# Intelligent electric balancing hoist, 200 kg

## Who needs it
- Assembly and machine-loading cells where one person places heavy parts by hand, all shift.
- We sell through dealers, who install and service on site with hand tools.

## What it must do
- Lift 200 kg through 3.5 m, at 60 m/min with a light load and 34 m/min with 200 kg.
- Two ways of working: speed set by the hand at a control near the load (under 10 N), or the load itself guided by hand (30 N at most).
- Make 60 full-height, full-load cycles an hour.
- Be pushed along and across the cell by hand with 40 N at most. The operator can walk round the load without limit.

## Safety
- EN 14492-2; proof load 250 kg.
- The lifting line breaks at no less than five times the rated load.
- The load stays up when power fails. No single electrical fault may defeat the emergency stop.

## Fits into
- Two enclosed steel runways, 70 wide, 74 high, 4 mm wall, 20.6 mm slot, 1,990 mm apart, straying by 5 mm either way.
- Single-phase 220 V, 16 A.
- Tools with an M16 thread and a 24 V M12 plug.
- Dry halls, 5 to 40 °C, some oil.

## Size and mass
- Housing within 650 x 300 x 300 mm, without cords and suspension.
- At most 1,200 mm from the bridge's underside to the raised hook.
- At most 50 kg without the crane rails.

## Business
- 600 a year.
- Works cost at most €4,500 without the crane rails.
- The lifting line is replaced on site without opening the main bearings.

## Shop and suppliers
- Own machining, sheet metal, welding and assembly. Regular suppliers of castings, forgings, extrusions, mouldings, rubber, springs, gears, electronics and finishing.

## Design

## What the load asks of the drive

The hook carries 200 × 9.81 = 1,962 N. I lift on rope, because a chain's links would pulse in the operator's hand. The rope is 5 mm stainless, breaking at 16 kN.

It lies on a drum of 160 mm across the rope's centres, so the load asks for 1,962 × 0.08 = 157 N m. A 1.3 kW servo motor gives 8.3 N m; through 25:1 at 94 per cent that is 195 N m. At 3,000 rpm the drum makes 120 turns a minute, or 60 m/min. At 34 m/min with 200 kg the motor gives 1,962 × 0.567 / 0.94 = 1.18 kW, within its rating. A 120 mm drum would need less torque, but with this reducer it reaches only 45 m/min.

The full lift takes seven turns in one layer, and 2.4 more stay on at the bottom of the lift.

## Fitting the drive into 300 mm

A motor beside the drum is the short layout. The drum's shell is 171 mm across and the motor 130, which makes 301 mm side by side before any wall. Set diagonally they would fit, but then need a belt or a further pair of gears between them. So motor, reducer and drum lie on one axis, with the reducer and its output flange reaching 65 mm into the drum. The housing comes to about 570 mm long, 256 wide over the braking resistor's lead and 251 high over the collar.

The rope hangs between two bearings: a 61826 round the drive and a 6205 in the end plate.

## Feeling the hand through 200 kg

Motor current would give the load for nothing. But the gears lose about 6 per cent, or 118 N at full load, and that error changes sign with direction. The operator may push only 30 N. A cell in the handle would weigh well, but it lengthens the handle and needs its converter there too.

Instead the whole drive rocks in its large bearing, and an arm presses a 500 kg button load cell 94 mm from the axis. Rated load gives 157 / 0.094 = 1.67 kN. The drive's peak of 500 N m gives 5.3 kN, 108 per cent of the cell's rating but inside its 150 per cent safe overload.

When the rope goes slack, a spring lifts the arm by up to one degree and a switch opens. The large bearing has gap seals, since rubbing ones would drag more than this spring gives.

## Keeping the rope in its groove

A bronze follower runs in the drum's empty groove and moves an acetal guide 42 mm over the lift. The guide is 50 mm long and is pushed 36 mm from the middle of its rods, so it would lock only at a friction of 50 / 72 = 0.69. A steel shell 1.5 mm outside the rope keeps slack turns in place.

A cam on the guide works the two limit switches. One millimetre of guide is 84 mm of lift, so each switch is set in its own slot.

## A handle in the load's line

A pendant beside the load would save headroom but take the second hand. The inline handle takes about 415 mm, and the raised hook still hangs only 1,163 mm under the bridge at its lowest point.

From the handle's head to the hook, a 42CrMo4 core alone carries the load. At its 9.4 mm neck the load alone gives 1,962 / 69 = 28 MPa; the preload of the tightened thread and the groove's notch effect come on top, and are still to be worked out. The grip slides 6 mm each way on this core, centred by two springs that give 5 N at full stroke; a magnet and a Hall sensor read it. A 51102 thrust bearing and an eight-circuit slip ring let the handle turn without end.

## Hanging it from the runways

One 12.7 mm steel plate passes through the bridge rail's slot and carries four acetal wheels. As the rope moves along the drum, the weight shifts toward one side. Even if two wheels took all of it, each would carry (200 + 43) × 9.81 / 2 = 1.2 kN. That presses the acetal with about 40 MPa, so its creep under a load left standing at 40 °C must be checked. Rollers under the rail keep the empty hoist level against its motor.

The bridge is an aluminium extrusion 96 x 180 mm. Counting only its two 4 mm side walls, it sags about 1.5 mm at mid-span. One end truck guides it and the other floats 6 mm each way, for runways that stray by 5.

## Processes for 600 a year

The cost limit rules out a die for the body. It is sand cast in A356 with one core, and the turned bearing seat is the datum for everything milled. The same limit makes me buy motor, reducer, driver and hook complete.

Covers and handle shells are injection moulded, with draft; their shapes repay a tool over several years. Brackets, arm and plates are laser cut, which needs no tools. Drum, sleeve, core and swivel parts are turned, the sleeve with its bearing seat and the reducer's pilot in one chucking. Grip and bumper band are moulded in oil-resistant NBR.

## Power, signals and stopping

A festoon brings 220 V to a plug on the hoist's cord. The driver sits on the end plate and blows out through the roof. A fan in the long cover draws air over motor and boards.

Lowering 200 kg by 3.5 m returns 1,962 × 3.5 × 0.94 = 6.5 kJ. Sixty times an hour that is 108 W, so a 200 W resistor sits outside on the rear wall, away from the electronics.

The emergency stop has two channels, each with its own relay and its own safe torque off input. The spring brake has a relay of its own, which closes only while both relays and the driver's brake output are on. If that relay alone fed the brake and stuck, a stop would cut the motor's torque with the brake still lifted, and the load would fall. So each stop relay also cuts the brake's supply directly, one in its 24 V wire and the other in its 0 V wire. A coiled cable with a plug at each end joins handle and hoist. An earth strap spans the rocking joint.

## Assembly and rope change

The drive is built as a unit and slides into the body from the motor's side. The top limit, rods, drum and guide follow from the other side, then the bottom limit, and the end plate closes the body. Tray, collar and covers come next.

To change the rope, the short cover, driver and collar come off. A window in the end plate reaches the rope's anchor, and two holes reach the guide's screws. The bearings stay shut.

## Check against the brief

- **Load, lift, speeds:** met by calculation: 157 N m needed, with 195 at low speed and 172 at 34 m/min, where the power is held to 1.3 kW; 3.5 m, 60 and 34 m/min. Full load never reaches 60.
- **Hand forces:** the springs take 5 N of the 10; friction, the 30 N on the load and the 40 N push are to be tested.
- **Duty:** met at the resistor, 108 W of 200; temperatures at 40 °C are to be tested.
- **Endless turning:** met; neither thrust bearing nor slip ring has a stop.
- **Rope strength:** met, 16 / 1.96 = 8 times for rope and fork, and 4 × 500 / 200 = 10 for the grade 80 hook, where 5 are asked.
- **Proof load, EN 14492-2, holding at power failure:** to be tested. The brake's torque isn't specified yet; for the proof load it must hold at least 250 × 9.81 × 0.08 / 25 = 7.8 N m at the motor.
- **Emergency stop:** to be tested; it has two channels, but one brake, and the fault assessment is still to be done. If the brake's own relay sticks, both stop relays still cut the brake's supply; if one stop relay sticks, the other still cuts it, and the motor's torque too.
- **Runways:** met, narrowly: 6 mm of float for 5, plus 0.8 of play at the guided end.
- **Supply:** met, about 11 A at full load.
- **Tools:** met, M16 core and M12 socket.
- **Oil and dust:** to be tested; the vents suit dry halls only.
- **Housing:** met, 570 x 256 x 251 mm.
- **Headroom:** met, 1,163 mm.
- **Mass:** 43 kg estimated, to be weighed.
- **Rope change:** met in the layout.
- **Works cost:** not costed; parts and shop hours must be added up against the €4,500 before release. Sand casting, laser cutting and the bought drive serve it.

Three weak spots stay open. The load cell passes its rating at the drive's peak, so the driver's torque limit must come down to 4,905 × 0.094 = 461 N m at the drum. The slack spring gives about 0.6 N m against an estimated 0.44, which must be measured before the spring is settled, and the controller must lower an empty hook gently, at 1.2 m/s² or less. The limit switches need careful setting. Above the top switch 242 mm remain before the coil shuts, which from 60 m/min asks for 2.1 m/s². A switch set 1 mm late leaves 158 mm and asks for 3.2 m/s². A rope 100 mm shorter would save headroom, but leave only 142 mm, or 58 mm with the late switch, and a handle driven into the shut coil could overload the rope. The brake's delay uses up part of the way, so the stop is to be tested with the switch set late.

design.py (build123d, millimetres) builds the pieces and their assembly, and ends with product, the parts list, where each made piece names the folder of its shop programs. Its other words: bodies: what moves as one, the first standing still; joins: how the copies of a body hold; joints: a tree, each at 0 in the pose drawn; stops: copies that meet at the end of a range; couples: gears, screws, belts and cables; followers: pushed along until they touch; springs: their two ends; cables: drawn only; order: each copy with the way it comes from, and how far; show: about six seconds of the product at work; stands: false if it is held, hung or bolted down; mounted: what a wall, door or bench holds; carries: the load of its use; yearly: how many are made in a year; spec: the ratings, loads, sizes and flows of such a product; drives: what moves each axis; tools: tool points with their payload; unit: two parts of one bought reducer or screw. Part 1 of 5:

FILE: design.py
"""Servo wire-rope balancing hoist, 200 kg, with its inline handle, on a length of light crane.

x is the drum's axis, y runs along the bridge. The hoist's sizes count from the drum's axis, with x = 0 at the rope;
the handle's count from the rope's line, with z = 0 at the band's lower edge and the display toward -x.
"""
import functools
import math

from build123d import *


# ---------------------------------------------------------------- ratings and main heights
PAYLOAD_KG, LIFT, LIFT_ABOVE = 200, 3500, 200
MOTOR_RATED, MOTOR_PEAK, MOTOR_RPM = 8.3, 23, 3000  # N m; the rated torque holds to 1500 rpm (1.3 kW): 60 m/min with a light load, 34 m/min with 200 kg
STAGE_RATIO, GEAR_EFFICIENCY, REDUCER_PEAK = 5, 0.94, 500  # two planetary stages
AXIS_HEIGHT, HEAD_HEIGHT = 1200, 276  # drum's axis and band's lower edge above the hook's bottom
HANDLE_YAW, HOOK_YAW = -30, 15

# ---------------------------------------------------------------- standard parts
PITCH = {2: 0.4, 3: 0.5, 4: 0.7, 5: 0.8, 6: 1, 8: 1.25, 10: 1.5, 12: 1.75, 16: 2}
TAP_DRILL = {2: 1.6, 3: 2.5, 4: 3.3, 5: 4.2, 6: 5, 8: 6.8, 12: 10.2, 16: 14}
CLEAR = {2: 2.4, 3: 3.4, 4: 4.5, 5: 5.5, 6: 6.6, 8: 9, 10: 11}
CAP_HEAD = {2: (3.8, 1.5), 3: (5.5, 2.5), 4: (7, 3), 5: (8.5, 4), 6: (10, 5), 8: (13, 6)}  # ISO 4762: head, key
BUTTON_HEAD = {3: (5.7, 1.65, 2), 4: (7.6, 2.2, 2.5), 5: (9.5, 2.75, 3)}  # ISO 7380: head, height, key
TIGHT = 0.02  # how far a dowel's hole is reamed under
# DIN 471: groove, thickness, width, lug's height and width, plier hole, gap
CIRCLIP = {8: (7.6, 0.8, 1.5, 3.2, 2.4, 1.2, 1.8), 12: (11.5, 1, 1.8, 3.3, 3.4, 1.7, 3.3), 16: (15.2, 1, 2.2, 3.7, 3.4, 1.7, 3.3), 25: (23.9, 1.2, 3, 4.4, 4, 2, 4.2)}
WHEEL_CLIP, WHEEL_CLIP_SLOT = (33.7, 1.2, 3.2, 5.4, 20), 1.3  # DIN 472 32: groove, thickness, width, lug, degrees from the gap to a lug
LOCKING_NUT = {5: (8, 4.7, 6.2), 6: (10, 5.2, 7), 10: (16, 8.4, 11.4)}  # ISO 7040: flats, hexagon, height
SNAP_SHAFT, SNAP_BORE, SNAP_T, SNAP_W, SNAP_SLOT, SNAP_GAP = 127.2, 168.2, 2.5, 5, 2.65, 14  # flat snap rings SW 130 and SB 165, and their grooves
MAIN_BEARING, STUB_BEARING, WHEEL_BEARING, SIDE_ROLLER = (130, 165, 18), (25, 52, 15), (12, 32, 10), (6, 19, 6)  # 61826, 6205, 6201, 626
THRUST_BEARING = (15, 28, 9)  # 51102
SWITCH_L, SWITCH_H, SWITCH_T, SWITCH_BELOW, SWITCH_PITCH, SWITCH_HOLE = 19.8, 10.2, 6.4, 2.9, 9.5, 2.35  # subminiature microswitch with a roller lever
SWITCH_PX, SWITCH_PD, SWITCH_HX, SWITCH_HY = -2.5, 2, -8.6, 7.6  # its plunger, and its lever's hinge
SWITCH_REACH, SWITCH_LIFT, SWITCH_WIDE, SWITCH_ROLLER, SWITCH_RISE = 16, 12.5, 3.6, 4.8, 3.4  # its lever: length, slope at rest, width, roller and the roller's height
SWITCH_TRIP, SWITCH_PRESS, SWITCH_FULL = 7.5, 9, 10.5  # degrees of the lever: where it switches, where it is held, and all that it has
SWITCH_TX, SWITCH_TERM_W, SWITCH_TERM_L, SWITCH_TERM_T, SWITCH_EYE = [-8, 0.8, 8], 3.2, 6.4, 0.5, 1.6  # its terminals
CLINCH_HOLE, STANDOFF_HOLE, STANDOFF_L, BOARD_T = 5.4, 4.2, 6, 1.6


def roller_at(pressed):
    """The middle of a microswitch's roller, from between its holes, with the lever pressed by so many degrees."""
    return Vector(SWITCH_HX, SWITCH_HY) + Vector(SWITCH_REACH, SWITCH_RISE).rotate(Axis.Z, SWITCH_LIFT - pressed)


# ---------------------------------------------------------------- centre body
BODY_LEFT, BODY_RIGHT, MID_Y = -92, 65, -13
BOTTOM, CREASE, SHOULDER, TOP = -105, -22, 80, 108
FLAT_HALF, BODY_HALF, TOP_HALF, BODY_DRAFT, BODY_ROUND = 91, 111, 72, 1.2, 12
BODY_WALL, ROOM_HALF, END_WALL, CAST_ROUND = 6.5, 103.5, 8, 3
HUB_X, HUB_R, HUB_BORE, SEAT_X = 33, 91, 156, 39  # the main bearing stands on SEAT_X
END_SCREWS = [(-108, 72), (82, 72), (64, -88), (-104, -44)]  # (y, z), M6
END_DOWELS, END_BOSS_R, END_BOSS_L = [(-109, 57), (38, -90)], 9, 26
SIGNAL_WINDOW, POWER_WINDOW, WINDOW_D = (-50, 88), (52, 82), 18  # cable ways in the end wall
REAR_Y, LEDGE_OUT, LEDGE_H = 95.5, 4, 6  # the rear wall is milled flat for the braking resistor; the limit brackets stand on a ledge at the height of the axis
COLLAR_AT, COLLAR_D, COLLAR_BORE, COLLAR_L, COLLAR_WEB, COLLAR_PAD = (-9, -58), 106, 94, 35, 6, 3
COLLAR_SCREWS, COLLAR_GROOVE_W, COLLAR_GROOVE_DEEP = [(34, 0), (0, 34), (-34, 0)], 7.94, 1.5
WEAR_X, WEAR_RUN, WEAR_W, WEAR_SLOT, WEAR_T, ROPE_WAY = -18.5, 46, 22, 10.5, 5, 13  # the loose ring springs open over the rope's stop
MAINS_GLAND, HANDLE_SOCKET, EARTH_STUD = (-26, 58), (-77, -10), (-54, 62)  # (x, y) in the bottom
BOND_AT, MOTOR_BOND_X, MOTOR_BOND_H = (6, 92), 118, 67  # the earth strap from the end wall, (y, z), to a boss on the motor

# ---------------------------------------------------------------- covers
COVER_WALL, COVER_DRAFT, COVER_ROUND = 3, 1.5, 7
SHORT_INSET, SHORT_END, SHORT_CROWN, SHORT_LEAN = 3, -220, 320, 7  # the end is a leaning cylinder of radius SHORT_CROWN
CHIN_X, CHIN_LEAN, CHIN_CROWN = -187, 21, 460  # the leaning lower face of the short cover, at the bottom
VENT_X, VENT_PITCH, VENT_W, VENT_ROWS = -122, 9, 4, [(-66, 28), (-32, 28), (28, 48)]  # rows: middle in y, length
ROOF_VENT_X, ROOF_VENT_ROWS = -148, [(-43, 48), (17, 48)]  # the servo driver's fan blows out here
BREAKER_AT, BREAKER_HOLE = (-165, -8), (17, 40)
LONG_HALF, LONG_SHOULDER, LONG_TOP, LONG_TOP_HALF = 99, 86, 103, 64
BELLY_R, BELLY_Z, BELLY_RISE, STEP_X, STEP_LEAN, STEP_H = 101, 1, 7.2, 253, 16, 2
DOME_R, DOME_AT = 400, (-48, MID_Y, 110)
WAIST_Z, WAIST_RISE, WAIST_IN, WAIST_DRAFT = -9, 5, 1, 1.2  # under this line the long cover's sides are set in, and run out toward the end
FAN_X, GRILLE_PITCH, GRILLE_SLOTS, GRILLE_RIB, FAN_SCREW_HOLE = 295, 7, 10, 3, 5.8  # the fan draws air over motor and boards and out through the roof
INLET_AT, INLET_SLOTS, INLET_H = (162, 40), 12, 50  # (x, z) in the long cover's rear wall
BRACKET_T, BRACKET_R, BRACKET_W, BRACKET_FOOT, BRACKET_LEG = 1.9, 2, 14, 19, 25
BRACKET_FOOT_HOLE, BRACKET_LEG_HOLE = 12.5, 17

ROPE_D, DRUM_R, GROOVE_PITCH, GROOVE_R, GROOVE_ROOT = 5, 80, 6, 2.7, 77.5  # DRUM_R: to the rope's centre
DRUM_LEFT, DRUM_RIGHT, DRUM_D, FLANGE_D, FLANGE_W, RELIEF_W, DRUM_BORE = -67, 25, 158.8, 166, 5, 6, 138
DRUM_RECESS, WEB_LEFT, WEB_RIGHT, OUTPUT_X = 88, -50, -37, -40
OUTPUT_D, OUTPUT_PCD, STUB_PILOT = 80, 63, 32
WRAPS, ANCHOR_R, ANCHOR_TURN, ANCHOR_SLOT = 9, 50, 80, 6.5  # 2.4 turns stay on the drum at the bottom
ROPE_STOP_D, ROPE_STOP_L, POCKET_W, POCKET_L, POCKET_DEEP, POCKET_RELIEF = 12, 16, 12.5, 19.5, 12.3, (18.5, 6)  # the swaged sleeve lies in the rope's line, against a flat shoulder
KEEPER_OFF, KEEPER_D, KEEPER_T = (11.5, -11), 25, 1.5  # from the middle of that shoulder
STUB_FLANGE, STUB_SEAT, STUB_END = 6, -72, -90.5
DRUM_SHELL_R, DRUM_SHELL_T, DRUM_SHELL_X, DRUM_SHELL_ARC = 84, 1.52, (-88, 31), (-112, 162)  # 1.5 over the rope: no turn can leave its groove, and no lead can reach the drum
SHELL_ANGLES, SHELL_BRACKET_W, SHELL_LEG, SHELL_LEG_HOLE = (-70, 0, 75, 145), 12, 18, 12  # degrees from +y toward +z
UPPER_ROD, ROD_D, ROD_SPIGOT, ROD_IN, ROD_TIP, ROD_FLOAT, ROD_BOSS_R = (-93.5, -4), 10, 8, 14, 13, 0.3, 9
GUIDE_T, GUIDE_ARC, GUIDE_SCREWS, GUIDE_TAP = 25, 84, [(-97, 12), (-70.5, -56)], 12  # 50 long on its rods, and pushed 36 from their middle: it would lock at a friction of 0.7
GUIDE_FRONT, GUIDE_WAIST, GUIDE_TOP, GUIDE_BOTTOM, GUIDE_BACK, GUIDE_BORE = -109, -93, 20, -95, -36, 10.2
ROPE_HOLE, FLARE_Z, FLARE, CAM_H = 7.94, -70, 12, 4  # the left half's top is a cam that runs under the limit switches' rollers
FOLLOWER_D, FOLLOWER_ANGLE, FOLLOWER_BORE, FOLLOWER_GAP = 32, 53, 10.03, 0.15  # the lower rod is its axle
LIMIT_T, LIMIT_SPACER, LIMIT_SPAN, LIMIT_H, LIMIT_SCREW = 4.76, 3, (-21, 9), 44, (-15, 6)  # along the switch from its middle, and up from the ledge
LIMIT_TOE, LIMIT_TOE_W, LIMIT_RELIEF, LIMIT_TAB, LIMIT_TAB_Z = 29, 4, 2, 34, (14, 20)  # only the toe stands on the cast ledge, so the screw's play in its slot sets the switch's height
LIMIT_SEAT_Y, LIMIT_SEAT_W, LIMIT_SLOT_W, LIMIT_SETTING = -122, 9, 5.5, 3  # each switch is set in its slot, 84 mm of lift to the millimetre
LIMIT_BEYOND = 45  # the switches trip so much lift beyond the controller's range; the top one leaves 242 to stop in
DRUM_PER_DEGREE = math.pi * DRUM_R / 180
DRUM_RANGE = [-LIFT_ABOVE / DRUM_PER_DEGREE, (LIFT - LIFT_ABOVE) / DRUM_PER_DEGREE]
GUIDE_RANGE = [turn * GROOVE_PITCH / 360 for turn in DRUM_RANGE]  # toward -x
GUIDE_X = GROOVE_PITCH * FOLLOWER_ANGLE / 360
FOLLOWER_R = GROOVE_ROOT + FOLLOWER_GAP + FOLLOWER_D / 2
FOLLOWER_AT = (-FOLLOWER_R * math.cos(math.radians(FOLLOWER_ANGLE)), -FOLLOWER_R * math.sin(math.radians(FOLLOWER_ANGLE)))
RODS = [UPPER_ROD, FOLLOWER_AT]
ANCHOR_X = -WRAPS * GROOVE_PITCH
LIMIT_Z = GUIDE_TOP + CAM_H + roller_at(SWITCH_PRESS).Y + SWITCH_ROLLER / 2
CAM_TRIP = math.sqrt((SWITCH_ROLLER / 2) ** 2 - (LIMIT_Z - roller_at(SWITCH_TRIP).Y - GUIDE_TOP - CAM_H) ** 2)  # from the cam's corner to the roller, as the switch trips
LIMIT_REACH = LIMIT_BEYOND / DRUM_PER_DEGREE * GROOVE_PITCH / 360 + CAM_TRIP - roller_at(SWITCH_TRIP).X - CAM_H
LIMIT_X = [GUIDE_X - GUIDE_RANGE[0] + LIMIT_REACH, GUIDE_X - GUIDE_RANGE[1] - GUIDE_T - LIMIT_REACH]  # top and bottom switch
LIMIT_SCREWS = [(x + way * LIMIT_SCREW[0], LIMIT_SCREW[1]) for x, way in zip(LIMIT_X, (1, -1))]

REDUCER_X, REDUCER_D, REDUCER_PILOT, REDUCER_PCD, RING_GEAR, SUN_GEAR = -23, 115, 88, 102, 90, 22.5
MOTOR_X, MOTOR_SQUARE, MOTOR_CORNER, MOTOR_PILOT, MOTOR_PCD, MOTOR_SHAFT = 95, 130, 80, 110, 145, 22  # 130 frame
MOTOR_FLANGE, ADAPTER_T, MOTOR_FLATS, STATOR_END, BRAKE_END, MOTOR_L, BRAKE_D, ENCODER_D = 12, 10, 126, 130, 175, 203, 120, 88
SLEEVE_LEFT, SLEEVE_D, SLEEVE_BORE, SLEEVE_SHOULDER, ARM_PILOT = -35, 126, 117, 139, 120
ARM_X, ARM_T, ARM_RING, ARM_PCD, ARM_TIP, ARM_LOW, ARM_HIGH = 70, 9.53, 142, 130, -103, 54, 66
ARM_NECK, ARM_BACK = -90, (-58, 78)  # the arm deepens with its bending moment: 70 MPa at the rated load, 215 at the drive's peak
FINGER_TIP, FINGER_LOW, FINGER_HIGH, ROCK = -103, -8, 2, 1
CELL_Y, CELL_D, CELL_H, SLACK_Y, SLACK_D, SLACK_FITTED, SLACK_FREE, SLACK_WIRE = -94, 20, 12, -77, 8, 16, 23, 0.8  # the spring lifts the arm against the whole hanging rope
BLOCK_Y, BLOCK_Z, BLOCK_T, BLOCK_STEP = (-107, -69), (22, 46), 23, (-83, 51)  # the step guides the slack spring
BLOCK_SCREWS, BLOCK_DOWEL, BLOCK_PAD = [(-101, 35), (-85.5, 35)], (-93, 28.5), 6  # the dowel takes the load cell's force
STOP_D, STOP_Y, SLACK_SPACER = 6, -98, 5
STOP_Z = (ARM_HIGH + STOP_D / 2 - STOP_Y * math.sin(math.radians(ROCK))) / math.cos(math.radians(ROCK))
SLACK_AT = (-91, -27)  # between the slack switch's holes
STRIKER_Y, STRIKER_Z = SLACK_AT[0] - roller_at(SWITCH_PRESS).X, SLACK_AT[1] + roller_at(SWITCH_PRESS).Y + SWITCH_ROLLER / 2  # an M4 bolt in the finger sets the switch

PLATE_T, PLATE_INSET, HOUSING_PILOT, HOUSING_D, HOUSING_FLANGE, HOUSING_PCD, HOUSING_L = 6.35, 7, 58, 60, 84, 72, 19
PLATE_WINDOWS, PLATE_WINDOW_D, CORD_WINDOWS, CORD_WINDOW_D = [(-82, 77), (59, 82)], 22, [(66, -68), (-10, -86)], 14  # all open outside the drum's shell
SERVICE_AT, SERVICE_SIZE, KEY_HOLE_D = (-60, 0), (64, 30), 9  # the rope is changed with the plate on: a window to its anchor, and holes to the guide's screws
DRIVER_AT, DRIVER_SIZE, DRIVER_HOLES = (-6, 5), (136, 130, 55), [(y, z) for y in (-79, 67) for z in (-32, 42)]
DRIVER_FLANGE, STRIP_X, STRIP_L = (158, 88, 3), 185, 160
RESISTOR_AT, RESISTOR_SIZE, RESISTOR_GLAND = (-20, 14), (140, 64, 30), (-10, 62)  # (x, z), outside on the rear wall
RESISTOR_HOLES = [(x, z) for x in (-63, 63) for z in (-20, 20)]
TRAY_T, TRAY_Y, TRAY_X, TRAY_END, TRAY_Z, TRAY_FLANGE, TRAY_POSTS = 1.9, -69, 95, 304, (-10, 84), 24, [(-83, -46), (-83, 78)]
TIE_HOLES, TIE_HOLE_D = [(x, 79) for x in (110, 160, 230, 280)], 4  # (x, z), for the looms' ties
SUPPLY_AT, SUPPLY_HOLES = (131, 30), [(0, -27.5), (0, 27.5)]  # (x, z) on the tray
BOARD_SIZE, BOARD_HOLES, POWER_BOARD_AT, CPU_BOARD_AT = (68, 78), [(x, y) for x in (-30, 30) for y in (-35, 35)], (195, 35), (267, 35)
POWER_SOCKETS = {"supply": (-29, 24), "brake": (-29, 10), "driver": (-15, 33), "limits": (6, 33), "slack": (-29, -18), "link": (29, 0), "fan": (20.5, 33)}
CPU_SOCKETS = {"link": (-26, 0), "handle": (-8, 31), "driver": (14, 31), "cell": (0, -31)}
SOCKET_PITCH = 2.5  # JST XH
PLUG_Z = -372  # top of the mains plug that hangs on the cord

# ---------------------------------------------------------------- hanger, trolley and crane
TRACK_X, HANGER_T, HANGER_R, HANGER_REACH, HANGER_Y, HANGER_H = 0, 4.76, 9, 63, (-104, 66), 50
HANGER_BOLT_X, HANGER_BOLT_Y, PIN_Y, PIN_Z, PIN_D = 43, (-68, 30), (-80, 42), 140, 16
TROLLEY_T, TROLLEY_Y, AXLE_Y, NOSE_Z, AXLE_UNDER, ROLLER_IN = 12.7, (-209, 125), (-165, 25), 172, 25, 14  # the loaded hoist's weight falls midway between the axles
WHEEL_D, WHEEL_W, WHEEL_X, AXLE_D, AXLE_COLLAR, AXLE_HALF = 80, 22, 19, 16, 18, 25  # it stays between the wheels wherever the rope stands: 1.1 kN and 40 MPa on a wheel at most
COUNTER_Y, COUNTER_SPACER, COUNTER_GAP = 80, 22, 0.6  # rollers under the rail keep the empty hoist level against its motor
RAIL_Z, RAIL_W, RAIL_H, RAIL_Y, RAIL_WALL, LIP_T = 163, 96, 180, (-680, 1465), 4, 10
SLOT_W, CHAMBER_H, CHAMBER_HALF, SPACER_D = SIDE_ROLLER[1] + 1.6, WHEEL_D + 4, WHEEL_X + WHEEL_W + 2, 16  # room for what an extrusion strays
RUNWAY_X = (-1360, 800)  # the runways go on through the hall
RUNWAY_Y, RUNWAY_Z, TRACK_W, TRACK_H, TRACK_WALL = (-600, 1390), 363, 70, 74, 4
TRUSS_GAP, CHORD, POST_X = 80, 50, (-1330, -390, 390)
SPLICE_X, SPLICE_L, SPLICE_T, SPLICE_BOLTS, SPLICE_BOLT_Z, CHORD_BOLTS = -110, 218, 4, (-25, 25), 52, (-204, -50, 50, 204)  # where two lengths of runway are bolted together
TRUCK_HALF, TRUCK_WHEELS, TRUCK_BOLT_Y, TRUCK_BOLT_Z, SADDLE_T = 215, 181, (-32, 32), 312, 6
TRUCK_WHEEL_D, GUIDED_TREAD, FLOATING_TREAD = 64, (13, 29), (12, 25)  # the far truck guides the bridge; the near one floats 6 each way with the runways' gauge
BRIDGE_RANGE, TROLLEY_RANGE, BUFFER_D, BUFFER_Z = [-200, 400], [-440, 665], 24, 40
CARRIER_Y, CLAMP_Y, CARRIER_PARKED, RUNWAY_CARRIER_X, RUNWAY_CLAMP_X = [400, 670, 830, 1005, 1220], 1425, 72, (-285, -580), -1290
RUNWAY_FOLLOW, RUNWAY_LOOP_Z = (0.85, 0.6), (150, -88)
SADDLE_Z, SADDLE_R, FESTOON_D, LOOP_Z = -60, 20, 7, [-230, -230, -160, -145, -45]
LIP_Z, TRACK_LIP_Z = RAIL_Z + LIP_T, RUNWAY_Z + TRACK_WALL
AXLE_Z, COUNTER_Z = LIP_Z + WHEEL_D / 2, RAIL_Z - COUNTER_GAP - SIDE_ROLLER[1] / 2

# ---------------------------------------------------------------- handle; outlines are (z, middle in x, half length, half width, corner radius)
BAND_H, SHELL_WALL, RIM, LIP_H, LIP_GAP, LIP_IN, SEAT_DRAFT = 42, 2.5, 2.2, 3, 0.15, 3.2, 0.6
BAND_OUTLINES = [(0, -8.5, 64.5, 54, 36), (12, -8.5, 69.5, 58, 40), (28, -8.5, 67, 56.5, 38), (BAND_H, -8.5, 60, 52, 36)]
UPPER_OUTLINES = [(BAND_H, -8.5, 59.5, 51.5, 35.5), (76, -1.5, 50, 48, 38)]
LOWER_OUTLINES = [(0, -8.5, 64, 53.5, 35.5), (-14, -7, 52, 44, 30)]
SHELL_SCREWS = [(-7 + x, y) for x in (-31, 31) for y in (-30, 30)]
STOP_FLOOR, STOP_AXIS, STOP_NOTCH, STOP_HOLE = -52, 59, 26, 16.2
SOCKET_X, SOCKET_Z, SOCKET_FLOOR, SOCKET_RECESS, SOCKET_HOLE = -6, 56, -46.5, (-12, 40, 21), 12.2
DISPLAY_Z, DISPLAY_WINDOW, KEY_Y, KEY_D, KEY_SWITCH_H = 17, (24, 15), 21, 10, 5
LAMP_Y, LAMP_Z, LAMP_D = 23, 27.5, 3
CHASSIS_Z, CHASSIS_T, CHASSIS_X, CHASSIS_HALF, HUB_D, HUB_TOP, CAP_PCD, CAP_BOSS = 33, 6, (-61, 44), 43, 56, 56, 44, 34
FACE_BOARD, FACE_BOARD_Z, FACE_SCREW_Y, CHASSIS_WAYS = (54, 36), 22, 22, [(-7, -36), (-7, 36)]
FACE_SOCKETS = {"ring": (13, 5), "grip": (11, -5), "hand": (-11, -5), "stop": (-20, 5), "tool": (0, -5), "display": (0, -13)}
THRUST_Z, CAP_TOP, SPINDLE_HEAD, SPINDLE_TOP, TONGUE_Z, TONGUE_T, ROPE_PIN_Z, ROPE_PIN_D = 57, 75.9, 26, 123, 101, 8, 113, 8
RING_D, SWIVEL_Z, SWIVEL_D, SWIVEL_T, SWIVEL_HUB, SWIVEL_PIN_Z, RING_PCD = 62, 77, 90, 4.5, 26, 87, 50
CUP_BASE, CUP_TOP, CUP_H, CUP_FLANGE, CUP_PCD, CUP_SCALLOP, CUP_HOLE, CUP_CABLE, CUP_LEDGE = 86, 72, 58, 2.5, 81, 6, 24, 26, 26
COIL_PLUG_D, COIL_PLUG_L, COIL_PLUG_IN = 7.6, 25, 5
NECK_D, NECK_L, NECK_BORE, NECK_SPIGOT, NECK_PCD, HAND_SENSOR_R = 67, 17, 42, 46, 54, 28
GRIP_TRAVEL, GRIP_TOP, GRIP_FOOT, GRIP_D, FOOT_D, GRIP_SHANK = 6, -10, -118, 41, 75, 28  # the shank is the plain length that slides in the neck
TUBE_D, TUBE_BORE, TUBE_DRILL, TUBE_Z, TUBE_FLOOR, CAP_PLUG, CAP_ARM_T = 32, 26, 25, (-102, 8), 11, 11, 4
GUIDE_PIN_X, GUIDE_PIN_D, GUIDE_PIN_L, GUIDE_PIN_IN = 22, 6, 45, 12  # it ends 4 above the raised grip
MAGNET_X, SENSOR_X, SENSOR_L, SENSOR_SLOT, SENSOR_SINK, GRIP_STRETCH = 29.5, 37.5, 36, (17, 6.1), 1.5, 1
CORE_D, CORE_END, CORE_TOP, CORE_STOP_D, CORE_COLLAR = 16, -155, 50, 17.6, (23, -49, -45)  # M16 for the hook
CORE_STUD, CORE_SHOULDER, CORE_BOSS, CORE_ROOT, CORE_RELIEF = 12, 25, 24, 9.4, 3  # M12, drawn tight against a boss of the chassis
CORE_LOCK_Z, CORE_LOCK_W, CORE_LOCK_TAP = 45, 5, 16  # a set screw in a groove locks it at any angle
GRIP_SPRING_D, GRIP_WIRE, GRIP_COILS, LOWER_FREE, UPPER_FREE = 21.4, 1.4, 10, 50, 55  # 5 N at full stroke; the longer spring carries the grip's weight
COIL_R, COIL_CABLE, COIL_TURNS, COIL_TOP_PITCH, COIL_LOW, COIL_HIGH, COIL_START, COIL_BOW = 40, 6, 25.625, 33, 412, 1053, -110, -24  # the ends' heights above the hook's bottom
CLIP_D, CLIP_W, CLIP_T, CLIP_BEND, CLIP_HOLE, CLIP_HX, CLIP_END = 6, 10, 1.2, 1, 4.4, 11, 16  # the P-clip that hangs the coil on the collar
HOOK_THREAD_Z, HOOK_SEAT_Z = 120.5, 116
HOOK_TOP, SWIVEL_EYE_Z, LINK_PIN_Z, HOOK_EYE_Z, LATCH_AT = 137, 105.5, 86, 66.4, (-9.5, 55)
# the hook's middle line: x, z, half depth, half thickness
HOOK_LINE = [(0.5, 58, 5, 3.6), (7, 47, 5.6, 4.2), (15.5, 36, 6.6, 4.6), (18.5, 24, 7, 4.8), (13, 11.5, 7, 4.8), (0, 6.6, 6.6, 4.6), (-12.5, 11, 5.6, 4.2), (-19, 22, 4.6, 3.6), (-22, 34, 2.6, 2.6)]

# ---------------------------------------------------------------- fan
FAN_S, FAN_T, FAN_P, FAN_HOLE, FAN_FL, FAN_BORE = 80, 25, 71.5, 4.3, 4, 76.4  # side, depth, screws' pitch and hole, flange, duct
FAN_HUB, FAN_BLADES, FAN_ARMS, FAN_ARM, FAN_WIRE, FAN_LEADS = 35, 7, 4, 3, 1.4, 12

DOWN, UP = (Align.CENTER, Align.CENTER, Align.MAX), (Align.CENTER, Align.CENTER, Align.MIN)


# ================================================================ sketches and cutters
def at(origin, z_dir=(0, 0, 1), x_dir=None):
    return Plane(origin, x_dir=x_dir, z_dir=z_dir).location


def across(x, y=0, z=0, way=1):
    """A place on a cross-section of the hoist; its x is the hoist's y, and its z runs along the drum's axis."""
    return at((x, y, z), (way, 0, 0), (0, 1, 0))


def circle(pcd, count, start=0):
    return [(pcd / 2 * math.cos(a), pcd / 2 * math.sin(a)) for a in (math.radians(start + 360 * k / count) for k in range(count))]


def chamfered(profile):
    """A turned profile of (diameter, z); a third number chamfers that corner."""
    out = []
    for before, corner, after in zip([profile[-1], *profile], profile, [*profile[1:], profile[0]]):
        for other in (before, after) if len(corner) > 2 else ():
            part = corner[2] / math.hypot((other[0] - corner[0]) / 2, other[1] - corner[1])
            out.append((corner[0] + (other[0] - corner[0]) * part, corner[1] + (other[1] - corner[1]) * part))
        out += [corner] * (len(corner) == 2)
    return out


def half_section(profile):
    return Face(Wire.make_polygon([(d / 2, 0, z) for d, z in chamfered(profile)]))


def rounded(points, plane=Plane.XY):
    """A flat outline of (u, v); a third number rounds that corner."""
    face = Face(Wire.make_polygon([(*p[:2], 0) for p in points]))
    for u, v, r in (p for p in points if len(p) > 2 and p[2] > 0):
        face = face.fillet_2d(r, [face.vertices().sort_by_distance((u, v, 0))[0]])
    return plane.location * (face if face.normal_at().Z > 0 else -face)


def inset(points, by):
    """A convex, anticlockwise outline of (u, v, corner radius), moved inward."""
    out = []
    for a, b, c in zip([points[-1], *points], points, [*points[1:], points[0]]):
        m, n = (Vector(p[1] - q[1], q[0] - p[0]).normalized() for p, q in ((a, b), (b, c)))
        shift = (m + n) * (by / (1 + m.dot(n)))
        out.append((b[0] + shift.X, b[1] + shift.Y, max(b[2] - by, 3) if b[2] else 0))
    return out


def both_sides(half):
    """The housing's section from its rear half, (distance from the middle, z, corner radius) from the bottom up."""
    return [(MID_Y + w, z, r) for w, z, r in half] + [(MID_Y - w, z, r) for w, z, r in half[::-1]]


def tap_depth(d, depth):
    return depth + 2.5 * PITCH[d]


def reamed(d, depth):
    """A blind dowel hole down from z = 0, and the drill's hole under it."""
    pilot, deep = d - 0.2, depth + 1.5
    return Solid.revolve(half_section([(0, 0), (d - TIGHT, 0), (d - TIGHT, -depth), (pilot, -depth), (pilot, -deep), (0, -deep - 0.3 * pilot)]), 360, Axis.Z)


def tapped(d, depth):
    """A blind thread down from z = 0, and the tap drill's hole under it."""
    core, deep = TAP_DRILL[d], tap_depth(d, depth)
    return Solid.revolve(half_section([(0, 0), (d, 0), (d, -depth), (core, -depth), (core, -deep), (0, -deep - 0.3 * core)]), 360, Axis.Z)


def bullet(d, length):
    """The way of a ball mill from the origin up z."""
    return Solid.revolve(rounded([(0, -d / 2), (d / 2, -d / 2, d / 2 - 0.01), (d / 2, length), (0, length)], Plane.XZ), 360, Axis.Z)


def outline(row, by=0.0, z=None):
    """One of the handle head's rounded rectangles, moved inward."""
    level, x, length, width, r = row
    return rounded([(x + i * (length - by), j * (width - by), r - by) for i, j in ((-1, -1), (1, -1), (1, 1), (-1, 1))], Plane.XY.offset(level if z is None else z))


def between(rows, z):
    part = (z - rows[0][0]) / (rows[1][0] - rows[0][0])
    return tuple(a + (b - a) * part for a, b in zip(*rows))


# ================================================================ housing
SHOULDER_HALF = BODY_HALF - (SHOULDER - CREASE) * math.tan(math.radians(BODY_DRAFT))
BODY_SECTION = both_sides([(FLAT_HALF, BOTTOM, BODY_ROUND), (BODY_HALF, CREASE, 0), (SHOULDER_HALF, SHOULDER, BODY_ROUND), (TOP_HALF, TOP, BODY_ROUND)])
ROOM_SECTION = both_sides([(FLAT_HALF - 5, BOTTOM + BODY_WALL, 6), (ROOM_HALF, CREASE, 20), (ROOM_HALF, SHOULDER - 4, 6), (TOP_HALF - 2, TOP - BODY_WALL, 6)])
SHORT_SECTION = [(y, z, r + 4 if r else 60) for y, z, r in BODY_SECTION]
LONG_SECTION = both_sides([(LONG_HALF, BOTTOM - 20, 0), (LONG_HALF, LONG_SHOULDER, 14), (LONG_TOP_HALF, LONG_TOP, 20)])
HANGER_BOLTS = [(TRACK_X + side * HANGER_BOLT_X, y) for side in (-1, 1) for y in HANGER_BOLT_Y]
PLATE_X, PAD_Z, PAD_R, PAD_SLOPE = BODY_LEFT - PLATE_T, BOTTOM - COLLAR_PAD, COLLAR_D / 2 + 0.5, 1 / 30
SLACK_SCREWS = [(SLACK_AT[0] + side * SWITCH_PITCH / 2, SLACK_AT[1]) for side in (-1, 1)]
COLLAR_TAPS = [(COLLAR_AT[0] + x, COLLAR_AT[1] + y) for x, y in COLLAR_SCREWS]
RESISTOR_TAPS = [(RESISTOR_AT[0] + x, REAR_Y, RESISTOR_AT[1] + z) for x, z in RESISTOR_HOLES]
BEARING_END = SEAT_X + MAIN_BEARING[2]
SEAT_D = MAIN_BEARING[1] + 0.02  # H7
SEAT_PROFILE = [(SEAT_D + 10, BODY_RIGHT), (SEAT_D, BODY_RIGHT, 1), (SEAT_D, SEAT_X), (HUB_BORE, SEAT_X), (HUB_BORE, HUB_X - 1)]


def cover_seat(section, by, x, way, side, along):
    """Where a cover's bracket stands: on the face x, against the inside of one side of the section. Its z runs into the cover, its y out through the wall."""
    wall = inset(section, by + COVER_WALL)
    a, b = (Vector(x, *wall[k % len(wall)][:2]) for k in (side, side + 1))
    run = (b - a).normalized()
    return at(a + run * along, (way, 0, 0), run * -way)


SHORT_SEATS = [cover_seat(BODY_SECTION, SHORT_INSET + PLATE_T * math.tan(math.radians(COVER_DRAFT)), PLATE_X, -1, side, along) for side, along in ((0, 45), (3, 30), (3, 110), (6, 54))]
LONG_SEATS = [cover_seat(LONG_SECTION, 0, BODY_RIGHT, 1, side, along) for side, along in ((0, 178), (2, 26), (2, 76), (4, 72))]
BRACKET_FOOT_AT = Pos(0, -BRACKET_FOOT_HOLE, 0)
BRACKET_LEG_AT = Rot(COVER_DRAFT, 0, 0) * at((0, 0, BRACKET_LEG_HOLE), (0, 1, 0), (1, 0, 0))


def body_room(start):
    """What the core leaves hollow, from x = start to the end wall."""
    wall, section = BODY_RIGHT - END_WALL, rounded(ROOM_SECTION)
    with BuildSketch() as mouth:  # between the bosses for the end plate
        add(section)
        for y, z in END_SCREWS + END_DOWELS:
            SlotCenterPoint((1.15 * y, 1.15 * z), (y, z), 2 * END_BOSS_R, mode=Mode.SUBTRACT)
        offset(amount=-CAST_ROUND)
        offset(amount=CAST_ROUND)
    with BuildSketch() as pockets:  # beside the bearing hub and its webs to the rear wall and the roof
        add(section)
        Circle(HUB_R, mode=Mode.SUBTRACT)
        with Locations((HUB_R, -6)):
            Rectangle(40, 88, mode=Mode.SUBTRACT)
        with Locations((0, HUB_R)):
            Rectangle(76, 40, mode=Mode.SUBTRACT)
        with Locations(*RODS):
            Circle(ROD_BOSS_R, mode=Mode.SUBTRACT)
        offset(amount=-CAST_ROUND - 0.5)
        offset(amount=CAST_ROUND + 0.5)
    with BuildPart() as room:
        extrude(Plane.YZ.offset(HUB_X) * pockets.sketch, wall - HUB_X, dir=(1, 0, 0))
        fillet(room.edges().group_by(Axis.X)[-1], CAST_ROUND)
        extrude(Plane.YZ.offset(HUB_X) * section, HUB_X - BODY_LEFT - END_BOSS_L, dir=(-1, 0, 0))
        extrude(Plane.YZ.offset(start) * mouth.sketch, BODY_LEFT + END_BOSS_L - start, dir=(1, 0, 0))
        with Locations(across(wall - BLOCK_PAD, MID_Y - ROOM_HALF, (BLOCK_SCREWS[0][1] + BLOCK_DOWEL[1]) / 2)):  # pad behind the cell block
            Box(90, 22, 10, align=UP, mode=Mode.SUBTRACT)
        with Locations(across(start, MID_Y - ROOM_HALF, -LEDGE_H / 2)):  # ledge for the limit brackets
            Box(2 * LEDGE_OUT, LEDGE_H, HUB_X - start, align=UP, mode=Mode.SUBTRACT)
        with Locations(*[(x, y, TOP) for x, y in HANGER_BOLTS]):  # bosses for the hanger
            Cone(10, 12, 18, align=DOWN, mode=Mode.SUBTRACT)
    return room.part


def body_outside(ends=0.0, pad=0.0):
    """The casting's outside, with what is left for machining on its ends and on the collar's pad."""
    with BuildPart() as outside:
        extrude(rounded(BODY_SECTION, Plane.YZ.offset(BODY_LEFT - ends)), BODY_RIGHT - BODY_LEFT + 2 * ends)
        with Locations((*COLLAR_AT, PAD_Z - pad)):
            Cone(PAD_R - pad * PAD_SLOPE, PAD_R + 60 * PAD_SLOPE, 60 + pad, align=UP)
    return outside.part


@functools.cache
def make_centre_body():
    with BuildPart() as body:
        add(body_outside())
        add(body_room(BODY_LEFT - 5), mode=Mode.SUBTRACT)
        split(bisect_by=Plane.XZ.offset(-REAR_Y))
        with Locations(across(0)):  # H7 seat of the 61826 bearing, its shoulder and circlip groove
            add(Solid.revolve(half_section([(0, BODY_RIGHT + 1), (SEAT_PROFILE[0][0], BODY_RIGHT + 1), *SEAT_PROFILE, (0, HUB_X - 1)]), 360, Axis.Z), mode=Mode.SUBTRACT)
        with Locations(across(BEARING_END)):
            Cylinder(SNAP_BORE / 2, SNAP_SLOT, align=UP, mode=Mode.SUBTRACT)
        for d, places, depth in ((WINDOW_D, (SIGNAL_WINDOW, POWER_WINDOW), 36), (ROD_SPIGOT + 0.02, RODS, 36), (6, BLOCK_SCREWS, 18), (5, TRAY_POSTS, 13),
                                 (STOP_D - TIGHT, [(STOP_Y, STOP_Z)], 12), (6 - TIGHT, [BLOCK_DOWEL], 18)):
            with Locations(*[across(BODY_RIGHT, y, z) for y, z in places]):
                Cylinder(d / 2, depth, align=DOWN, mode=Mode.SUBTRACT)
        with Locations(*[seat * BRACKET_FOOT_AT for seat in LONG_SEATS]):
            add(tapped(4, 7), mode=Mode.SUBTRACT)
        with Locations(*[across(BODY_RIGHT, y, z) for y, z in SLACK_SCREWS]):
            add(tapped(2, 5.5), mode=Mode.SUBTRACT)
        with Locations(across(BODY_RIGHT, *BOND_AT)):
            add(tapped(5, 9), mode=Mode.SUBTRACT)
        with Locations(*[at(place, (0, 1, 0)) for place in RESISTOR_TAPS]):
            add(tapped(4, 7), mode=Mode.SUBTRACT)
        with Locations(at((RESISTOR_GLAND[0], REAR_Y, RESISTOR_GLAND[1]), (0, 1, 0))):
            Cylinder(6, 8, align=DOWN, mode=Mode.SUBTRACT)
        with Locations(*[across(BODY_LEFT, y, z, -1) for y, z in END_SCREWS]):
            add(tapped(6, 16), mode=Mode.SUBTRACT)
        with Locations(*[across(BODY_LEFT, y, z, -1) for y, z in END_DOWELS]):
            add(reamed(6, 12), mode=Mode.SUBTRACT)
        with Locations(*[(x, y, TOP) for x, y in HANGER_BOLTS]):
            add(tapped(8, 21), mode=Mode.SUBTRACT)
        for w, depth in ((WEAR_W + 0.2, WEAR_T), (ROPE_WAY, 14)):  # seat of the wear ring, and the rope's way
            with BuildSketch(Plane.XY.offset(PAD_Z)):
                with Locations((WEAR_X, -DRUM_R)):
                    SlotCenterToCenter(WEAR_RUN, w)
            extrude(amount=depth, mode=Mode.SUBTRACT)
        for d, places in ((5, COLLAR_TAPS), (16, [MAINS_GLAND, HANDLE_SOCKET]), (5, [EARTH_STUD])):
            with Locations(*[(x, y, PAD_Z) for x, y in places]):
                Cylinder(d / 2, 14, align=UP, mode=Mode.SUBTRACT)
        for w, depth in ((LIMIT_SEAT_W, 3), (LIMIT_SLOT_W, -7)):  # sunk slots for the limit brackets' screws
            with BuildSketch(Plane.XZ.offset(-LIMIT_SEAT_Y)):
                with Locations(*LIMIT_SCREWS):
                    SlotCenterToCenter(LIMIT_SETTING, w)
            extrude(amount=depth, mode=Mode.SUBTRACT)
    return body.part


@functools.cache
def short_form(by):
    """The short cover as a solid, or its inside at the wall's thickness."""
    with BuildPart() as form:
        extrude(-rounded(inset(SHORT_SECTION, SHORT_INSET + by), Plane.YZ.offset(BODY_LEFT)), BODY_LEFT - SHORT_END + 5, taper=COVER_DRAFT)
        with BuildPart(mode=Mode.INTERSECT) as end:
            with Locations(Pos(SHORT_END, MID_Y, CREASE) * Rot(0, SHORT_LEAN, 0) * Pos(SHORT_CROWN, 0, 0)):
                Cylinder(SHORT_CROWN - by, 500)
            with Locations(Pos(CHIN_X, MID_Y, BOTTOM) * Rot(0, -CHIN_LEAN, 0) * Pos(CHIN_CROWN, 0, 0)):
                Cylinder(CHIN_CROWN - by, 900, mode=Mode.INTERSECT)
            with Locations((SHORT_END, MID_Y, 0)):
                Box(2 * (BODY_LEFT - SHORT_END) + 10, 250, 250, mode=Mode.INTERSECT)
            fillet(end.edges().sort_by_distance((SHORT_END, MID_Y, CREASE))[0], 20 - by)
        faces = [f for f in form.faces() if f.normal_at().X < -0.8]
        fillet([e for f in faces for e in f.edges() if sum(e in g.edges() for g in faces) == 1], COVER_ROUND - by)
    return form.part


def vent_slots():
    with BuildSketch(Plane.XY.offset(BOTTOM - 5)) as slots:
        for y, length in VENT_ROWS:
            with Locations((VENT_X, y)), GridLocations(VENT_PITCH, 0, 4, 1):
                SlotOverall(length, VENT_W, rotation=90)
        with Locations(BREAKER_AT):
            Rectangle(*BREAKER_HOLE)
    return slots.sketch


@functools.cache
def make_short_cover(drill=True):
    with BuildPart() as cover:
        add(short_form(0))
        add(short_form(COVER_WALL), mode=Mode.SUBTRACT)
        extrude(vent_slots(), 20, mode=Mode.SUBTRACT)
        with BuildSketch(Plane.XY.offset(TOP)):
            for y, length in ROOF_VENT_ROWS:
                with Locations((ROOF_VENT_X, y)), GridLocations(VENT_PITCH, 0, 5, 1):
                    SlotOverall(length, VENT_W, rotation=90)
        extrude(amount=-15, mode=Mode.SUBTRACT)
        if drill:
            with Locations(*[seat * BRACKET_LEG_AT for seat in SHORT_SEATS]):
                Cylinder(CLEAR[4] / 2, 10, mode=Mode.SUBTRACT)
    return cover.part


@functools.cache
def long_form(by):
    """The long cover as a solid, or its inside at the wall's thickness."""
    slope = Vector(1, 0, math.tan(math.radians(BELLY_RISE)))
    step = Plane((STEP_X - by, 0, 0), z_dir=(1, 0, -math.tan(math.radians(STEP_LEAN))))
    dome = Pos(DOME_AT) * Rot(0, 0, 180)

    def trough(rise):
        with BuildSketch(Plane(Vector(BODY_RIGHT, MID_Y, BELLY_Z + rise) - slope * 40, (0, 1, 0), slope)) as sketch:
            Circle(BELLY_R - by)
            Rectangle(2 * (BELLY_R - by), 160, align=(Align.CENTER, Align.MIN))
        return sketch.sketch

    with BuildPart() as belly:
        extrude(trough(STEP_H), 380)
        with Locations(dome):
            Sphere(DOME_R + 0.2 - by, mode=Mode.INTERSECT)
        fillet([e for e in belly.faces().filter_by(GeomType.SPHERE)[0].edges() if e.center().Z < LONG_TOP + 40], 12 - by)
        with BuildPart():
            extrude(trough(0), 380)
            split(bisect_by=step, keep=Keep.BOTTOM)
    with BuildPart() as form:
        extrude(rounded(inset(LONG_SECTION, by), Plane.YZ.offset(BODY_RIGHT)), 300, taper=COVER_DRAFT)
        with Locations(dome):
            Sphere(DOME_R - by, mode=Mode.INTERSECT)
        fillet([e for e in form.faces().filter_by(GeomType.SPHERE)[0].edges() if e.center().Z > BOTTOM], COVER_ROUND - by)
        add(belly.part, mode=Mode.INTERSECT)
    return form.part


FAN_PLACE = Pos(BODY_RIGHT, MID_Y, LONG_TOP - COVER_WALL) * Rot(0, COVER_DRAFT, 0) * at((FAN_X - BODY_RIGHT, 0, 0), (0, 0, -1), (0, 1, 0))
FAN_SCREWS = [(x * FAN_P / 2, y * FAN_P / 2) for x in (-1, 1) for y in (-1, 1)]


def waist():
    """What the long cover's sides are set in by."""
    run = STEP_X + 20 - BODY_RIGHT
    edge = [(0, LONG_HALF - WAIST_IN), (run, LONG_HALF - WAIST_IN - run * math.tan(math.radians(WAIST_DRAFT))), (run, LONG_HALF + 1), (0, LONG_HALF + 1)]
    with BuildPart() as strips:
        for side in (-1, 1):
            extrude(rounded([(BODY_RIGHT + x, MID_Y + side * y) for x, y in edge]), 50, both=True)
        split(bisect_by=Plane(Pos(BODY_RIGHT, 0, WAIST_Z) * Rot(0, -WAIST_RISE, 0)), keep=Keep.BOTTOM)
    return strips.part


@functools.cache
def make_long_cover(drill=True):
    with BuildPart() as cover:
        add(long_form(0))
        add(waist(), mode=Mode.SUBTRACT)
        add(long_form(COVER_WALL), mode=Mode.SUBTRACT)
        with BuildSketch(Plane.XY.offset(LONG_TOP)):  # the fan's grille
            for y in ((k - (GRILLE_SLOTS - 1) / 2) * GRILLE_PITCH for k in range(GRILLE_SLOTS)):
                length = math.sqrt((FAN_BORE / 2 - 1) ** 2 - y ** 2) - GRILLE_RIB / 2
                with Locations((FAN_X, MID_Y + y)), GridLocations(length + GRILLE_RIB, 0, 2, 1):
                    SlotOverall(length, VENT_W)
            with Locations(*[((FAN_PLACE * Pos(*place)).position.X, MID_Y + place[0]) for place in FAN_SCREWS]):
                Circle(FAN_SCREW_HOLE / 2)
        extrude(amount=-15, mode=Mode.SUBTRACT)
        with BuildSketch(Plane.XZ.offset(-MID_Y - LONG_HALF)):  # the air's inlet
            with Locations(INLET_AT), GridLocations(VENT_PITCH, 0, INLET_SLOTS, 1):
                SlotOverall(INLET_H, VENT_W, rotation=90)
        extrude(amount=12, mode=Mode.SUBTRACT)
        if drill:
            with Locations(*[seat * BRACKET_LEG_AT for seat in LONG_SEATS]):
                Cylinder(CLEAR[4] / 2, 10, mode=Mode.SUBTRACT)
    return cover.part


COLLAR_PROFILE = [(0, 0), (COLLAR_D, 0, 0.5), (COLLAR_D, -COLLAR_L, 2), (COLLAR_BORE, -COLLAR_L, 1.5), (COLLAR_BORE, -COLLAR_WEB), (0, -COLLAR_WEB)]
COLLAR_SLOT_AT = (WEAR_X - COLLAR_AT[0], -DRUM_R - COLLAR_AT[1])
CLIP_AXIS = CLIP_D / 2 + CLIP_T
CLIP_SLOPE = math.degrees(math.atan(COIL_TOP_PITCH / math.pi / (COLLAR_D + 2 * CLIP_AXIS)))
CLIP_PLACE = Rot(0, 0, COIL_START - 360 * COIL_TURNS) * at((COLLAR_D / 2, 0, COIL_HIGH - AXIS_HEIGHT - PAD_Z), (1, 0, 0), (0, 0, 1)) * Rot(0, 0, -CLIP_SLOPE)  # on the collar


def make_collar():
    with BuildPart() as collar:
        revolve(half_section(COLLAR_PROFILE), Axis.Z)
        with BuildSketch():
            with Locations(COLLAR_SLOT_AT):
                SlotCenterToCenter(WEAR_RUN, ROPE_WAY)
            with Locations(*COLLAR_SCREWS):
                Circle(CLEAR[5] / 2)
        extrude(amount=-COLLAR_WEB, mode=Mode.SUBTRACT)
        with Locations((0, COLLAR_GROOVE_DEEP - COLLAR_D / 2 - COLLAR_GROOVE_W / 2, 0)):
            Cylinder(COLLAR_GROOVE_W / 2, COLLAR_L, align=DOWN, mode=Mode.SUBTRACT)
        with Locations(CLIP_PLACE * Pos(CLIP_HX, 0)):
            Hole(2, 8)
    return collar.part


# ================================================================ handle: shells, cup, grip
def head_form(rows, by, edge):
    """A shell as a solid, from its rim to its closed end, whose edge is rounded; or its inside at the wall's thickness."""
    way = math.copysign(1, rows[1][0] - rows[0][0])
    lean = math.hypot(1, (rows[0][2] - rows[1][2]) / (rows[1][0] - rows[0][0]))
    with BuildPart() as form:
        loft([outline(rows[0], by * lean), outline(between(rows, rows[1][0] - way * by), by * lean)], ruled=True)
        fillet(form.faces().sort_by(Axis.Z)[-1 if way > 0 else 0].edges(), edge - by)
    return form.part


def rim_lip(row, way, by):
    """The lip that centres a shell in the band, as a solid."""
    return Solid.make_loft([outline(row, by, row[0] + way).outer_wire(), outline(row, by + 0.1, row[0] - way * LIP_H).outer_wire()], True)


def lip_room(row, way, reach=36):
    """What lies within the lip, from its edge to so far into the shell."""
    return Solid.make_loft([outline(row, LIP_IN + (LIP_H + far) / 50, row[0] + way * far).outer_wire() for far in (-LIP_H, reach)], True)

def stop_notch(grow):
    """The niche of the stop button, open at the top."""
    r = STOP_NOTCH / 2 + grow
    with BuildPart() as notch:
        with BuildSketch(Plane.YZ.offset(STOP_FLOOR + grow)):
            with Locations((0, STOP_AXIS)):
                Circle(r)
                Polygon((-r, 0), (r, 0), (r + 1, 30), (-r - 1, 30), align=None)
        extrude(amount=-30, taper=-1.5)
    return notch.part


def socket_recess(grow=0.0):
    x, length, width = SOCKET_RECESS
    with BuildPart() as recess:
        with BuildSketch(Plane.XZ.offset(-SOCKET_FLOOR - grow)):
            with Locations((x, SOCKET_Z)):
                SlotOverall(length + 2 * grow, width + 2 * grow)
        extrude(amount=12, taper=-15)
    return recess.part


@functools.cache
def make_upper_shell():
    top, foot, (x, length, width) = UPPER_OUTLINES[1][0], CHASSIS_Z + CHASSIS_T, SOCKET_RECESS
    with BuildPart() as room:
        add(head_form(UPPER_OUTLINES, SHELL_WALL, 6))
        add(lip_room(UPPER_OUTLINES[0], 1), mode=Mode.INTERSECT)
        add(stop_notch(SHELL_WALL).rotate(Axis((STOP_FLOOR, 0, STOP_AXIS + 10), (0, 1, 0)), SEAT_DRAFT), mode=Mode.SUBTRACT)
        with BuildSketch(Pos(x, SOCKET_FLOOR + 2, SOCKET_Z) * Rot(90 - SEAT_DRAFT, 0, 0)):  # the wall behind the socket's recess
            SlotOverall(length + 4, width + 4)
            Polygon((-length / 2 - 2, 0), (length / 2 + 2, 0), (length / 2 + 3, 30), (-length / 2 - 3, 30), align=None)
        extrude(amount=10, taper=-15, mode=Mode.SUBTRACT)
    with BuildPart() as bosses:
        with Locations(*[(*place, foot) for place in SHELL_SCREWS]):
            Cone(4.2, 4.6, top - foot - SHELL_WALL, align=UP)
            Cone(2.51, 2.19, top - foot - SHELL_WALL, align=UP, mode=Mode.SUBTRACT)  # for an M4 insert
        add(head_form(UPPER_OUTLINES, 0, 6) + Pos(0, 0, BAND_H) * Box(120, 120, 10), mode=Mode.INTERSECT)
    with BuildPart() as shell:
        add(head_form(UPPER_OUTLINES, 0, 6))
        add(rim_lip(UPPER_OUTLINES[0], 1, RIM - 0.5 + LIP_GAP))
        add([room.part, lip_room(UPPER_OUTLINES[0], 1, 0)], mode=Mode.SUBTRACT)
        add(bosses.part)
        with Locations((0, 0, top)):
            Cylinder(RING_D / 2 + 2, SHELL_WALL + 0.5, align=DOWN, mode=Mode.SUBTRACT)
        add([stop_notch(0), socket_recess()], mode=Mode.SUBTRACT)
        for place, d in ((STOP_PLACE, STOP_HOLE), (SOCKET_PLACE, SOCKET_HOLE)):
            with Locations(place):
                Cylinder(d / 2, 8, mode=Mode.SUBTRACT)
    return shell.part


STOP_PLACE, SOCKET_PLACE = at((STOP_FLOOR, 0, STOP_AXIS), (-1, 0, 0), (0, 1, 0)), at((SOCKET_X, SOCKET_FLOOR, SOCKET_Z), (0, -1, 0), (1, 0, 0))
WELL_TOP, WELL_FOOT, WELL_WALL, LOWER_FLOOR = 8.4, 9.6, 1.8, LOWER_OUTLINES[1][0]
NECK_SCREWS, HAND_SENSOR_AT, HAND_SENSOR_D, HAND_SENSOR_HOLE = circle(NECK_PCD, 3, 60), (0, HAND_SENSOR_R), 5, 5.1


def screw_wells(grow):
    with BuildPart() as wells:
        with Locations(*[(x, y, LOWER_FLOOR) for x, y in SHELL_SCREWS]):
            Cone(WELL_FOOT / 2 + grow, WELL_TOP / 2 + grow, CHASSIS_Z - LOWER_FLOOR - SHELL_WALL * (1 - grow / WELL_WALL), align=UP)
    return wells.part


@functools.cache
def make_lower_shell():
    with BuildPart() as tubes:
        add(screw_wells(WELL_WALL))
        split(bisect_by=Plane.XY.offset(LOWER_FLOOR + 1.5))
    with BuildPart() as shell:
        add(head_form(LOWER_OUTLINES, 0, 7))
        add(rim_lip(LOWER_OUTLINES[0], -1, RIM - 0.5 + LIP_GAP))
        add([head_form(LOWER_OUTLINES, SHELL_WALL, 7) & lip_room(LOWER_OUTLINES[0], -1), lip_room(LOWER_OUTLINES[0], -1, 0)], mode=Mode.SUBTRACT)
        add(tubes.part)
        add(screw_wells(0), mode=Mode.SUBTRACT)
        with Locations(*[(x, y, CHASSIS_Z) for x, y in SHELL_SCREWS]):
            Cylinder(CLEAR[4] / 2, 4, align=DOWN, mode=Mode.SUBTRACT)
        with BuildSketch(Plane.XY.offset(LOWER_FLOOR)):
            Circle(NECK_SPIGOT / 2 + 0.1)
            with Locations(*NECK_SCREWS):
                Circle(CLEAR[3] / 2)
            with Locations(HAND_SENSOR_AT):
                Circle(HAND_SENSOR_D / 2 + 0.5)
        extrude(amount=SHELL_WALL + 1, mode=Mode.SUBTRACT)
    return shell.part


def band_room(by=0.0):
    low, high = BAND_OUTLINES[0], BAND_OUTLINES[-1]
    return Solid.make_loft([face.outer_wire() for face in (outline(low, RIM - by), outline(low, RIM + 0.6 - by, 30), outline(high, RIM - 0.1 - by, BAND_H - 2), outline(high, RIM - by))], True)


KEY_FLOOR = BAND_OUTLINES[0][1] - BAND_OUTLINES[0][2] + RIM - 1.2  # a web is left round each key


@functools.cache
def make_band():
    with BuildPart() as band:
        loft([outline(row) for row in BAND_OUTLINES])
        add(band_room(), mode=Mode.SUBTRACT)
        with BuildSketch(Plane.YZ.offset(KEY_FLOOR + 3)):  # display window
            with Locations((0, DISPLAY_Z)):
                RectangleRounded(*DISPLAY_WINDOW, 1.5)
        extrude(amount=-14, taper=-6, mode=Mode.SUBTRACT)
        with BuildSketch(Plane.YZ.offset(KEY_FLOOR)):  # float and menu keys
            with Locations((-KEY_Y, DISPLAY_Z), (KEY_Y, DISPLAY_Z)):
                Circle(KEY_D / 2 + 2)
                Circle(KEY_D / 2, mode=Mode.SUBTRACT)
        extrude(amount=-12, mode=Mode.SUBTRACT)
        with BuildSketch(Plane.YZ.offset(KEY_FLOOR + 7)):  # the lamps shine through here
            with Locations((-LAMP_Y, LAMP_Z), (LAMP_Y, LAMP_Z)):
                Circle(LAMP_D / 2)
        extrude(amount=-16, mode=Mode.SUBTRACT)
        with Locations(*[across(KEY_FLOOR, side * KEY_Y, DISPLAY_Z) for side in (-1, 1)]):  # pips that press the switches
            Cone(3.5, 2, CHASSIS_X[0] - BOARD_T - KEY_SWITCH_H - 0.3 - KEY_FLOOR, align=UP)
    return band.part


CUP_SCREWS = circle(CUP_PCD, 4, 45)


def cup_form(by):
    """The coil cup as a solid with its four scallops, or its inside at the wall's thickness."""
    with BuildPart() as form:
        Cone(CUP_BASE / 2 - by, CUP_TOP / 2 - by + by * (CUP_BASE - CUP_TOP) / 2 / CUP_H, CUP_H - by, align=UP)
        fillet(form.edges().filter_by(GeomType.CIRCLE).sort_by(Axis.Z)[-1], 6 - by)
        with Locations(*circle(CUP_PCD + CUP_SCALLOP - 1, 4, 45)):
            Cone(CUP_SCALLOP + by, CUP_SCALLOP + by + 0.6, CUP_H, align=UP, mode=Mode.SUBTRACT)
        with BuildSketch(Plane.XY.offset(CUP_LEDGE - by)):  # channel for the coil's tail
            SlotCenterPoint((CUP_CABLE + 10, 0), (CUP_CABLE, 0), COIL_CABLE + 4 + 2 * by)
        extrude(amount=CUP_H, taper=-0.8, mode=Mode.SUBTRACT)
    return form.part


def make_coil_cup():
    with BuildPart() as cup:
        Cylinder(SWIVEL_D / 2, CUP_FLANGE, align=UP)
        add(cup_form(0))
        add(cup_form(2), mode=Mode.SUBTRACT)
        with Locations(*CUP_SCREWS):
            Cylinder(CLEAR[3] / 2, CUP_FLANGE, align=UP, mode=Mode.SUBTRACT)
        for x, z, d in ((0, CUP_H, CUP_HOLE), (CUP_CABLE, CUP_LEDGE, COIL_CABLE + 2)):
            with Locations((x, 0, z)):
                Cylinder(d / 2, 2, align=DOWN, mode=Mode.SUBTRACT)
    return cup.part


NECK_PROFILE = [(NECK_BORE, SHELL_WALL, 0.5), (NECK_SPIGOT, SHELL_WALL, 0.5), (NECK_SPIGOT, 0), (NECK_D, 0), (NECK_D, -5), (NECK_BORE + 4, -NECK_L), (NECK_BORE, -NECK_L, 0.5)]


def make_neck():
    with BuildPart() as neck:
        revolve(half_section(NECK_PROFILE), Axis.Z)
        with Locations(*NECK_SCREWS):
            add(tapped(3, 8.5), mode=Mode.SUBTRACT)
        with Locations(HAND_SENSOR_AT):
            Cylinder(HAND_SENSOR_HOLE / 2, NECK_L, align=DOWN, mode=Mode.SUBTRACT)
    return neck.part


def make_grip():
    """It is stretched onto its sleeve, and pulls off to free the lower shell. Its origin is at the foot's underside."""
    top, waist, hollow, bore = GRIP_TOP - GRIP_FOOT, GRIP_D / 2 - 1.5, TUBE_Z[0] - GRIP_FOOT, (TUBE_D - GRIP_STRETCH) / 2
    with BuildPart() as grip:
        with BuildSketch(Plane.XZ):
            with BuildLine():
                Line((waist, top), (waist, top - GRIP_SHANK))
                ThreePointArc((waist, top - GRIP_SHANK), (GRIP_D / 2, (top - GRIP_SHANK + 20) / 2), (waist, 20))
                Spline((waist, 20), (waist + 5, 10), (FOOT_D / 2 - 2, 4.5), tangents=((-0.04, -1), (1, -0.25)))
                ThreePointArc((FOOT_D / 2 - 2, 4.5), (FOOT_D / 2, 2), (FOOT_D / 2 - 1.5, 0))
                Polyline((FOOT_D / 2 - 1.5, 0), (waist + 6, 0), (TUBE_D / 2 + 0.5, 7), (TUBE_D / 2, hollow - 2), (bore, hollow + 2), (bore, top), (waist, top))
            make_face()
        revolve(axis=Axis.Z)
    return grip.part
